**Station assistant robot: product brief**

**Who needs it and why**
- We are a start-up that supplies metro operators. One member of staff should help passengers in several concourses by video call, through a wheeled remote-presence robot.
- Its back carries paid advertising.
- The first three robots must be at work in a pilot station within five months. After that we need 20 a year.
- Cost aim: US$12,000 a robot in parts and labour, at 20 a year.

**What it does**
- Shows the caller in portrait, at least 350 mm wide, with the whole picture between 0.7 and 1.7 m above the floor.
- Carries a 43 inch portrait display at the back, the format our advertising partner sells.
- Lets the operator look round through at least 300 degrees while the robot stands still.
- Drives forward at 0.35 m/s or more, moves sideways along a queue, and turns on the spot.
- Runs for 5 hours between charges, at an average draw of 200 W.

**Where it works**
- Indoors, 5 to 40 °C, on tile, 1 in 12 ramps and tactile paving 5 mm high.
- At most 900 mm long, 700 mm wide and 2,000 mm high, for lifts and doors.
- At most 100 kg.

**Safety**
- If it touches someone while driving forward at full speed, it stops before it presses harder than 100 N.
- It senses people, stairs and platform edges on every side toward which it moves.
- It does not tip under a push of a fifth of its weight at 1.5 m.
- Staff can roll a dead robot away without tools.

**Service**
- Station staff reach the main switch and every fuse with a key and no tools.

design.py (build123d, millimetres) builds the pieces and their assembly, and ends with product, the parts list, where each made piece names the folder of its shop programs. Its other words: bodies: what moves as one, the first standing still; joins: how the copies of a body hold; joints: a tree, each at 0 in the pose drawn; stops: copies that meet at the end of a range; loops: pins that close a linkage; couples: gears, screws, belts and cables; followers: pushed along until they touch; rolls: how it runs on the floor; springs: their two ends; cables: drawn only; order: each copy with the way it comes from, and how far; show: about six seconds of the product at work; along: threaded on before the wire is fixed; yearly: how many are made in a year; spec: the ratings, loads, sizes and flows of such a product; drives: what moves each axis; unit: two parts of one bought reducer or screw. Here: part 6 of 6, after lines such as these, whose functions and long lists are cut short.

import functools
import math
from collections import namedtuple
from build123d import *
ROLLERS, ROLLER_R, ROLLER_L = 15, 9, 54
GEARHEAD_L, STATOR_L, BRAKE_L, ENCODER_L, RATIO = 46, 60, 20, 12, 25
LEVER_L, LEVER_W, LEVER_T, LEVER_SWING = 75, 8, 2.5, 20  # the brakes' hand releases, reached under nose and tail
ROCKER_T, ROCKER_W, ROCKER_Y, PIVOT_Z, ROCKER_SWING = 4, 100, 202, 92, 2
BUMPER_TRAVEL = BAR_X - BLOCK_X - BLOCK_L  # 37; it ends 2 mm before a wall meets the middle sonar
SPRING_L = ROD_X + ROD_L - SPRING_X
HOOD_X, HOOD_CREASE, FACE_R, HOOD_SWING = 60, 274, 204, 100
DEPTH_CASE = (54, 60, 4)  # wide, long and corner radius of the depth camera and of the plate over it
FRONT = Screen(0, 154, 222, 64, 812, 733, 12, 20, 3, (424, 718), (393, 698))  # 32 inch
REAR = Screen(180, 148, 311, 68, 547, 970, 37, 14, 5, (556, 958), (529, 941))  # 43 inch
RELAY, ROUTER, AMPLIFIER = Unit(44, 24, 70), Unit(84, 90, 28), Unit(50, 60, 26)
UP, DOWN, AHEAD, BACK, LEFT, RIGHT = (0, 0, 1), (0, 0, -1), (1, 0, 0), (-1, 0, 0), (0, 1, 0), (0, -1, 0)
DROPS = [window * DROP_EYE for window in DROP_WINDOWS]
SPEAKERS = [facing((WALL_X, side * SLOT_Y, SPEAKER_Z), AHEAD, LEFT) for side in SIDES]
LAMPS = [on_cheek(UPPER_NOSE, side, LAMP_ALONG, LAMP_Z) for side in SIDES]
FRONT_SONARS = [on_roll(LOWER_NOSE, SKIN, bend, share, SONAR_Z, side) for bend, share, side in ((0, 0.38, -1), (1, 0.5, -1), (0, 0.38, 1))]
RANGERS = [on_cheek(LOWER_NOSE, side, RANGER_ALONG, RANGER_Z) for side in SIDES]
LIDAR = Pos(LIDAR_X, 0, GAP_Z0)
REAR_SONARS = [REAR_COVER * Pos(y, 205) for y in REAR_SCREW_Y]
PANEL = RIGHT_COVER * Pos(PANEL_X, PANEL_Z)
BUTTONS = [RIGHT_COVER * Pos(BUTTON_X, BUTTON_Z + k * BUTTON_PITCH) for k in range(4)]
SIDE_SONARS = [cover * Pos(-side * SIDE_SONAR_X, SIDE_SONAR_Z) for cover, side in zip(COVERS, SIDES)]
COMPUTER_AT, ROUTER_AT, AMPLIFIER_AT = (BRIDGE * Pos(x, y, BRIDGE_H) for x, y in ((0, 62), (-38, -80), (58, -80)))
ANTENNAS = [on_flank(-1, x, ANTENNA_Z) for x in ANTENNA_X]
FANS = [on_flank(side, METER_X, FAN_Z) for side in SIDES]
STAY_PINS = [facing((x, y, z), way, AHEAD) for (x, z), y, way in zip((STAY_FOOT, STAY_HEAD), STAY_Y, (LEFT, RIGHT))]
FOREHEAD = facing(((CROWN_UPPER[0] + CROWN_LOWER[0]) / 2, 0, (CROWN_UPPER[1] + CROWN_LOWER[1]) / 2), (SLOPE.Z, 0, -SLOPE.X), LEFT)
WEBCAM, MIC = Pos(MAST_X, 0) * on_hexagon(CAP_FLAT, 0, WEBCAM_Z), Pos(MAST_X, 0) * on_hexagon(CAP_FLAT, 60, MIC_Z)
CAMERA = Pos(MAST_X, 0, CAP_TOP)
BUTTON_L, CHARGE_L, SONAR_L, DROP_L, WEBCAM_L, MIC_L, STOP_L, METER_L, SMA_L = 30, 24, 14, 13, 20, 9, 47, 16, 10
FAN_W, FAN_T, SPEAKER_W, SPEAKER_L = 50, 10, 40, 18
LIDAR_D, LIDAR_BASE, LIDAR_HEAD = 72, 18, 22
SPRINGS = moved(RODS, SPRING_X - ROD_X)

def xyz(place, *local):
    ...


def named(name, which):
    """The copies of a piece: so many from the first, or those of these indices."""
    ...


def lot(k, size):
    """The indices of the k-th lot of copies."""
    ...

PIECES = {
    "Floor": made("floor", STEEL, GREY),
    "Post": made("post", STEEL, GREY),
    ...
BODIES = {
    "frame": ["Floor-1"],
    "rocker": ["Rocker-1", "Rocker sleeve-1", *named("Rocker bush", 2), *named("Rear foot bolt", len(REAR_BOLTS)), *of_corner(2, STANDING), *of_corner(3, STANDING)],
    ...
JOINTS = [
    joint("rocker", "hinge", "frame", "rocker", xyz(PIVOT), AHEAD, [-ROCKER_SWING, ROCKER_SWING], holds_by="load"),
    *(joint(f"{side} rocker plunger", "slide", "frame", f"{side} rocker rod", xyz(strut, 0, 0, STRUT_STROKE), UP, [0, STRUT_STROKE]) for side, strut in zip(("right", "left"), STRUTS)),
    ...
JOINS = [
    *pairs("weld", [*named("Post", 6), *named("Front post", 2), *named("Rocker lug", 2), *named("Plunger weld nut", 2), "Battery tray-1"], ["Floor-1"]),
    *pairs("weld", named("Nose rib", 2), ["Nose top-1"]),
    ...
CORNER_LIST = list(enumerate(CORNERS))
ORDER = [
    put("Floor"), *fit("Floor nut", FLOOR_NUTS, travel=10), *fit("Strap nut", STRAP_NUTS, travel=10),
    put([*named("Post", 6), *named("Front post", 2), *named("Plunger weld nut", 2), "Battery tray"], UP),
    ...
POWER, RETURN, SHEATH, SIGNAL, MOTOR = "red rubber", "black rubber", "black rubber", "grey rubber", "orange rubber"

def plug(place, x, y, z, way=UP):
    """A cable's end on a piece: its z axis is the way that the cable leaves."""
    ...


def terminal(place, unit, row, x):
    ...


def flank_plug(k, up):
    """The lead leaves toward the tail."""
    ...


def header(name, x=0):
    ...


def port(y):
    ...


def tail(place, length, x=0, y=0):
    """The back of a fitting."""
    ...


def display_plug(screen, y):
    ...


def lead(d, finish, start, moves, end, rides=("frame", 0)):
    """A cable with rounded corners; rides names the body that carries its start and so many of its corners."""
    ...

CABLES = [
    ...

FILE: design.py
    lead(2.5, SIGNAL, tail(RANGERS[0], 5, 0, -2), "y", tail(FRONT_SONARS[0], SONAR_L, -4)),
    lead(2.5, SIGNAL, tail(FRONT_SONARS[0], SONAR_L, 4), "y-130,z152 x355,y-100 y", tail(FRONT_SONARS[1], SONAR_L, -4)),
    lead(2.5, SIGNAL, tail(FRONT_SONARS[2], SONAR_L, -4), "y130,z152 x355,y100 y", tail(FRONT_SONARS[1], SONAR_L, 4)),
    lead(2.5, SIGNAL, tail(RANGERS[1], 5), "y", tail(FRONT_SONARS[2], SONAR_L, 4)),
    # rear and flank sensor chain
    lead(2.5, SIGNAL, header("rear sensors"), "y165 x-42 y195 z y", flank_plug(1, 3)),
    lead(2.5, SIGNAL, flank_plug(1, -3), "x-45 y198 z165 y180 x y z", tail(SIDE_SONARS[1], SONAR_L, -4)),
    lead(2.5, SIGNAL, tail(SIDE_SONARS[1], SONAR_L, 4), "y183 x-294 z y x", tail(DROPS[3], DROP_L, 0, 2)),
    lead(2.5, SIGNAL, tail(DROPS[3], DROP_L, 0, -2), "z285 y135 z y", tail(REAR_SONARS[0], SONAR_L, -4)),
    lead(2.5, SIGNAL, tail(REAR_SONARS[0], SONAR_L, 4), "x-312 y", tail(REAR_SONARS[1], SONAR_L, -4)),
    lead(2.5, SIGNAL, tail(REAR_SONARS[1], SONAR_L, 4), "x-312 y", tail(REAR_SONARS[2], SONAR_L, -4)),
    lead(2.5, SIGNAL, tail(DROPS[2], DROP_L, 0, 2), "z285 y-135 z y", tail(REAR_SONARS[2], SONAR_L, 4)),
    lead(2.5, SIGNAL, tail(SIDE_SONARS[0], SONAR_L, -4), "y-183 x-294 z y x", tail(DROPS[2], DROP_L, 0, -2)),
    lead(2.5, SIGNAL, flank_plug(0, -3), "x-45 y-198 z147 y-180 x z165 y z", tail(SIDE_SONARS[0], SONAR_L, 4)),
    # touch panel, buttons, lamps and fans
    lead(4, SIGNAL, header("touch panel"), "z258 x y-192 z", tail(PANEL, 12)),
    lead(3.5, SIGNAL, header("buttons"), "z249 x-21 y-84 x z", tail(BUTTONS[3], BUTTON_L, 0, 4)),
    lead(2.5, SIGNAL, tail(BUTTONS[3], BUTTON_L, 0, -4), "", tail(BUTTONS[2], BUTTON_L, 0, 4)),
    lead(2.5, SIGNAL, tail(BUTTONS[2], BUTTON_L, 0, -4), "y-177 z", tail(BUTTONS[1], BUTTON_L, 0, 4)),
    lead(2.5, SIGNAL, tail(BUTTONS[1], BUTTON_L, 0, -4), "", tail(BUTTONS[0], BUTTON_L, 0, 4)),
    lead(2.5, SHEATH, tail(LAMPS[0], 5), "x287,y-143,z280 x249 y144 x y", header("lamps", -2)),
    lead(2.5, SHEATH, tail(LAMPS[1], 5), "x287,y143,z280 x262 z201 x y", header("lamps", 2)),
    lead(2.5, SHEATH, header("fans", 2), "z303 x-42 y77 z369 x y", plug(FANS[1], 0, -FAN_W / 2, -7, RIGHT)),
    lead(2.5, SHEATH, header("fans", -2), "z282 y144 x-33 y-30 x-42,y-52 y-70 z334 x y", plug(FANS[0], 0, -FAN_W / 2, -7, RIGHT)),
    # computer
    lead(3.5, SIGNAL, header("computer"), "z297 x-42 y70 z402 y z", port(58)),
    lead(4, SIGNAL, plug(LIDAR, -LIDAR_D / 2 - 5, 0, 12, BACK), "x252 y141 x-49 y70 z402 y z", port(45)),
    lead(5, SHEATH, display_plug(FRONT, -3.5), "x-137.4 x-195,y50.2 y-26.5 x-130.1 z344 y45 x-168 y7 z288 y77 x-56 z399 y39 z y", port(32)),
    lead(5, SHEATH, display_plug(REAR, -3.5), "x-310.6 x-253,y-50.2 y3 x-213 y-33.5 x-130.1 z381 x-175 y30 z344 y-7 z282 y70 x-56 z384 y33 z x-18 y", port(19)),
    lead(3.5, SIGNAL, tail(WEBCAM, WEBCAM_L), "x-156 y30 x-130.1 z1554 y3.5 z366 y45 z339 y0 x-168 z276 y63 x-49 z402 y27 z x-12 y", port(6)),
    lead(3.5, SIGNAL, tail(MIC, MIC_L), "y3.5 x-137.1 z366 y36 x-175 z339 y7 z291 y90 x-42 y63 z402 y21 z x-6 y", port(-7)),
    lead(4, SIGNAL, plug(FOREHEAD, DEPTH_CASE[0] / 2, 0, -10, AHEAD), "x195,z799.4 x142 x160,z610 x-67.9,z590 z483 x20 x60,y x96 z", port(-20), rides=("hood", 3)),
    lead(5, SIGNAL, port(-45), "z495 x y", terminal(ROUTER_AT, ROUTER, 1, -15)),
    lead(3, SIGNAL, port(-33), "z486 x y", terminal(AMPLIFIER_AT, AMPLIFIER, 1, 0)),
    # router and amplifier
    lead(5, SIGNAL, terminal(ROUTER_AT, ROUTER, 1, 0), "z501 x90 x40,y-70 x-56 z288 x-168 y-7 z351 y33 x-130.1 y-3.5 z1566 y33 x y", tail(CAMERA, 0, 0, -4)),
    lead(3, SHEATH, terminal(ROUTER_AT, ROUTER, -1, -25), "z x", tail(ANTENNAS[0], SMA_L)),
    lead(3, SHEATH, terminal(ROUTER_AT, ROUTER, -1, -10), "z y", tail(ANTENNAS[1], SMA_L)),
    lead(2.5, SHEATH, terminal(AMPLIFIER_AT, AMPLIFIER, -1, -8), "y-150 x20 z362 x-50 z306 x-25 y-168 x63 y-120 x90 z x", plug(SPEAKERS[0], -15, 0, -14, BACK)),
    lead(2.5, SHEATH, terminal(AMPLIFIER_AT, AMPLIFIER, -1, 8), "z483 y-141 x14 z356 x-49 z334 y-77 z288 x-24 y141 x y", plug(SPEAKERS[1], 15, 0, -14, AHEAD)),
]

product = {
    "name": "Station assistant robot",
    "yearly": 20,
    "pieces": PIECES,
    "bodies": BODIES,
    "joins": JOINS,
    "joints": JOINTS,
    "stops": [
        {"joint": "rocker", "at": -ROCKER_SWING, "between": ["Rocker-1", "Rocker buffer-1"]},
        {"joint": "rocker", "at": ROCKER_SWING, "between": ["Rocker-1", "Rocker buffer-2"]},
        {"joint": "hood", "at": 0, "between": ["Hood buffer-1", "Deck-1"]},
        {"joint": "hood", "at": HOOD_SWING, "between": ["Hood stay bar-1", "Hood stay sleeve-1"]},
        {"joint": "door", "at": 0, "between": ["Door-1", "Door pad-1"]},
        {"joint": "bumper", "at": 0, "between": ["Rod washer-1", "Block plate-1"]},
        {"joint": "bumper", "at": BUMPER_TRAVEL, "between": ["Bumper bar-1", "Guide block-1"]},
        *({"joint": f"{corner} release", "at": at, "between": [f"Brake lever-{k + 1}", f"Motor brake-{k + 1}"]} for k, corner in CORNER_LIST for at in (0, LEVER_SWING)),
    ],
    "loops": [{"between": ["stay sleeve", "hood"], "at": xyz(STAY_PINS[1]), "axis": RIGHT}],
    "couples": [{"follows": f"{corner} rotor", "drive": f"{corner} wheel", "ratio": RATIO, "between": [f"Motor rotor-{k + 1}", f"Gearhead output-{k + 1}"], "unit": True} for k, corner in CORNER_LIST],
    "followers": [
        *({"joint": f"{side} bumper switch", "between": [f"Bumper switch plunger-{k + 1}", "Bumper bar-1"], "toward": 1} for k, side in enumerate(("right", "left"))),
        *({"joint": f"{side} rocker plunger", "between": [f"Rocker plunger rod-{k + 1}", "Rocker-1"], "toward": -1} for k, side in enumerate(("right", "left"))),
    ],
    "springs": [{"copy": f"Bumper spring-{k + 1}", "from": ["frame", xyz(spring)], "to": ["bumper", xyz(spring, 0, 0, SPRING_L)]} for k, spring in enumerate(SPRINGS)],
    "drives": [
        *({"joint": f"{corner} wheel", "by": [f"Motor stator-{k + 1}", f"Motor rotor-{k + 1}"], "rated": 6, "peak": 12, "speed": 720, "brake": True} for k, corner in CORNER_LIST),
        {"joint": "camera pan", "by": ["Camera base-1", "Camera yoke-1"], "rated": 0.1, "peak": 0.15, "speed": 60},
        {"joint": "camera tilt", "by": ["Camera yoke-1", "Camera ball-1"], "rated": 0.05, "peak": 0.08, "speed": 40},
        {"joint": "lidar", "by": ["Lidar base-1", "Lidar head-1"], "rated": 0.005, "peak": 0.01, "speed": 3600},
    ],
    "rolls": {"along": AHEAD, "wheels": [[f"{corner} wheel", *named("Roller", lot(k, ROLLERS))] for k, corner in CORNER_LIST]},  # it also moves sideways and spins on the spot
    "cables": CABLES,
    "order": ORDER,
    "show": [
        {"light": True, "move": {"roll": 400, "lidar": 1080}, "seconds": 1.5},
        {"move": {"camera pan": -90, "camera tilt": -20, "lidar": 1800}, "seconds": 1.5},
        {"move": {"camera pan": 90, "camera tilt": 45, "lidar": 2880}, "seconds": 2},
        {"move": {"roll": 0, "camera pan": 0, "camera tilt": 0, "lidar": 3960}, "seconds": 2},
    ],
    "spec": {
        "size": [809, 627, 1800],
        "grams": 84000,
        "volts": 25.6,
        "watts": 200,
        "run_hours": 5,
    },
}
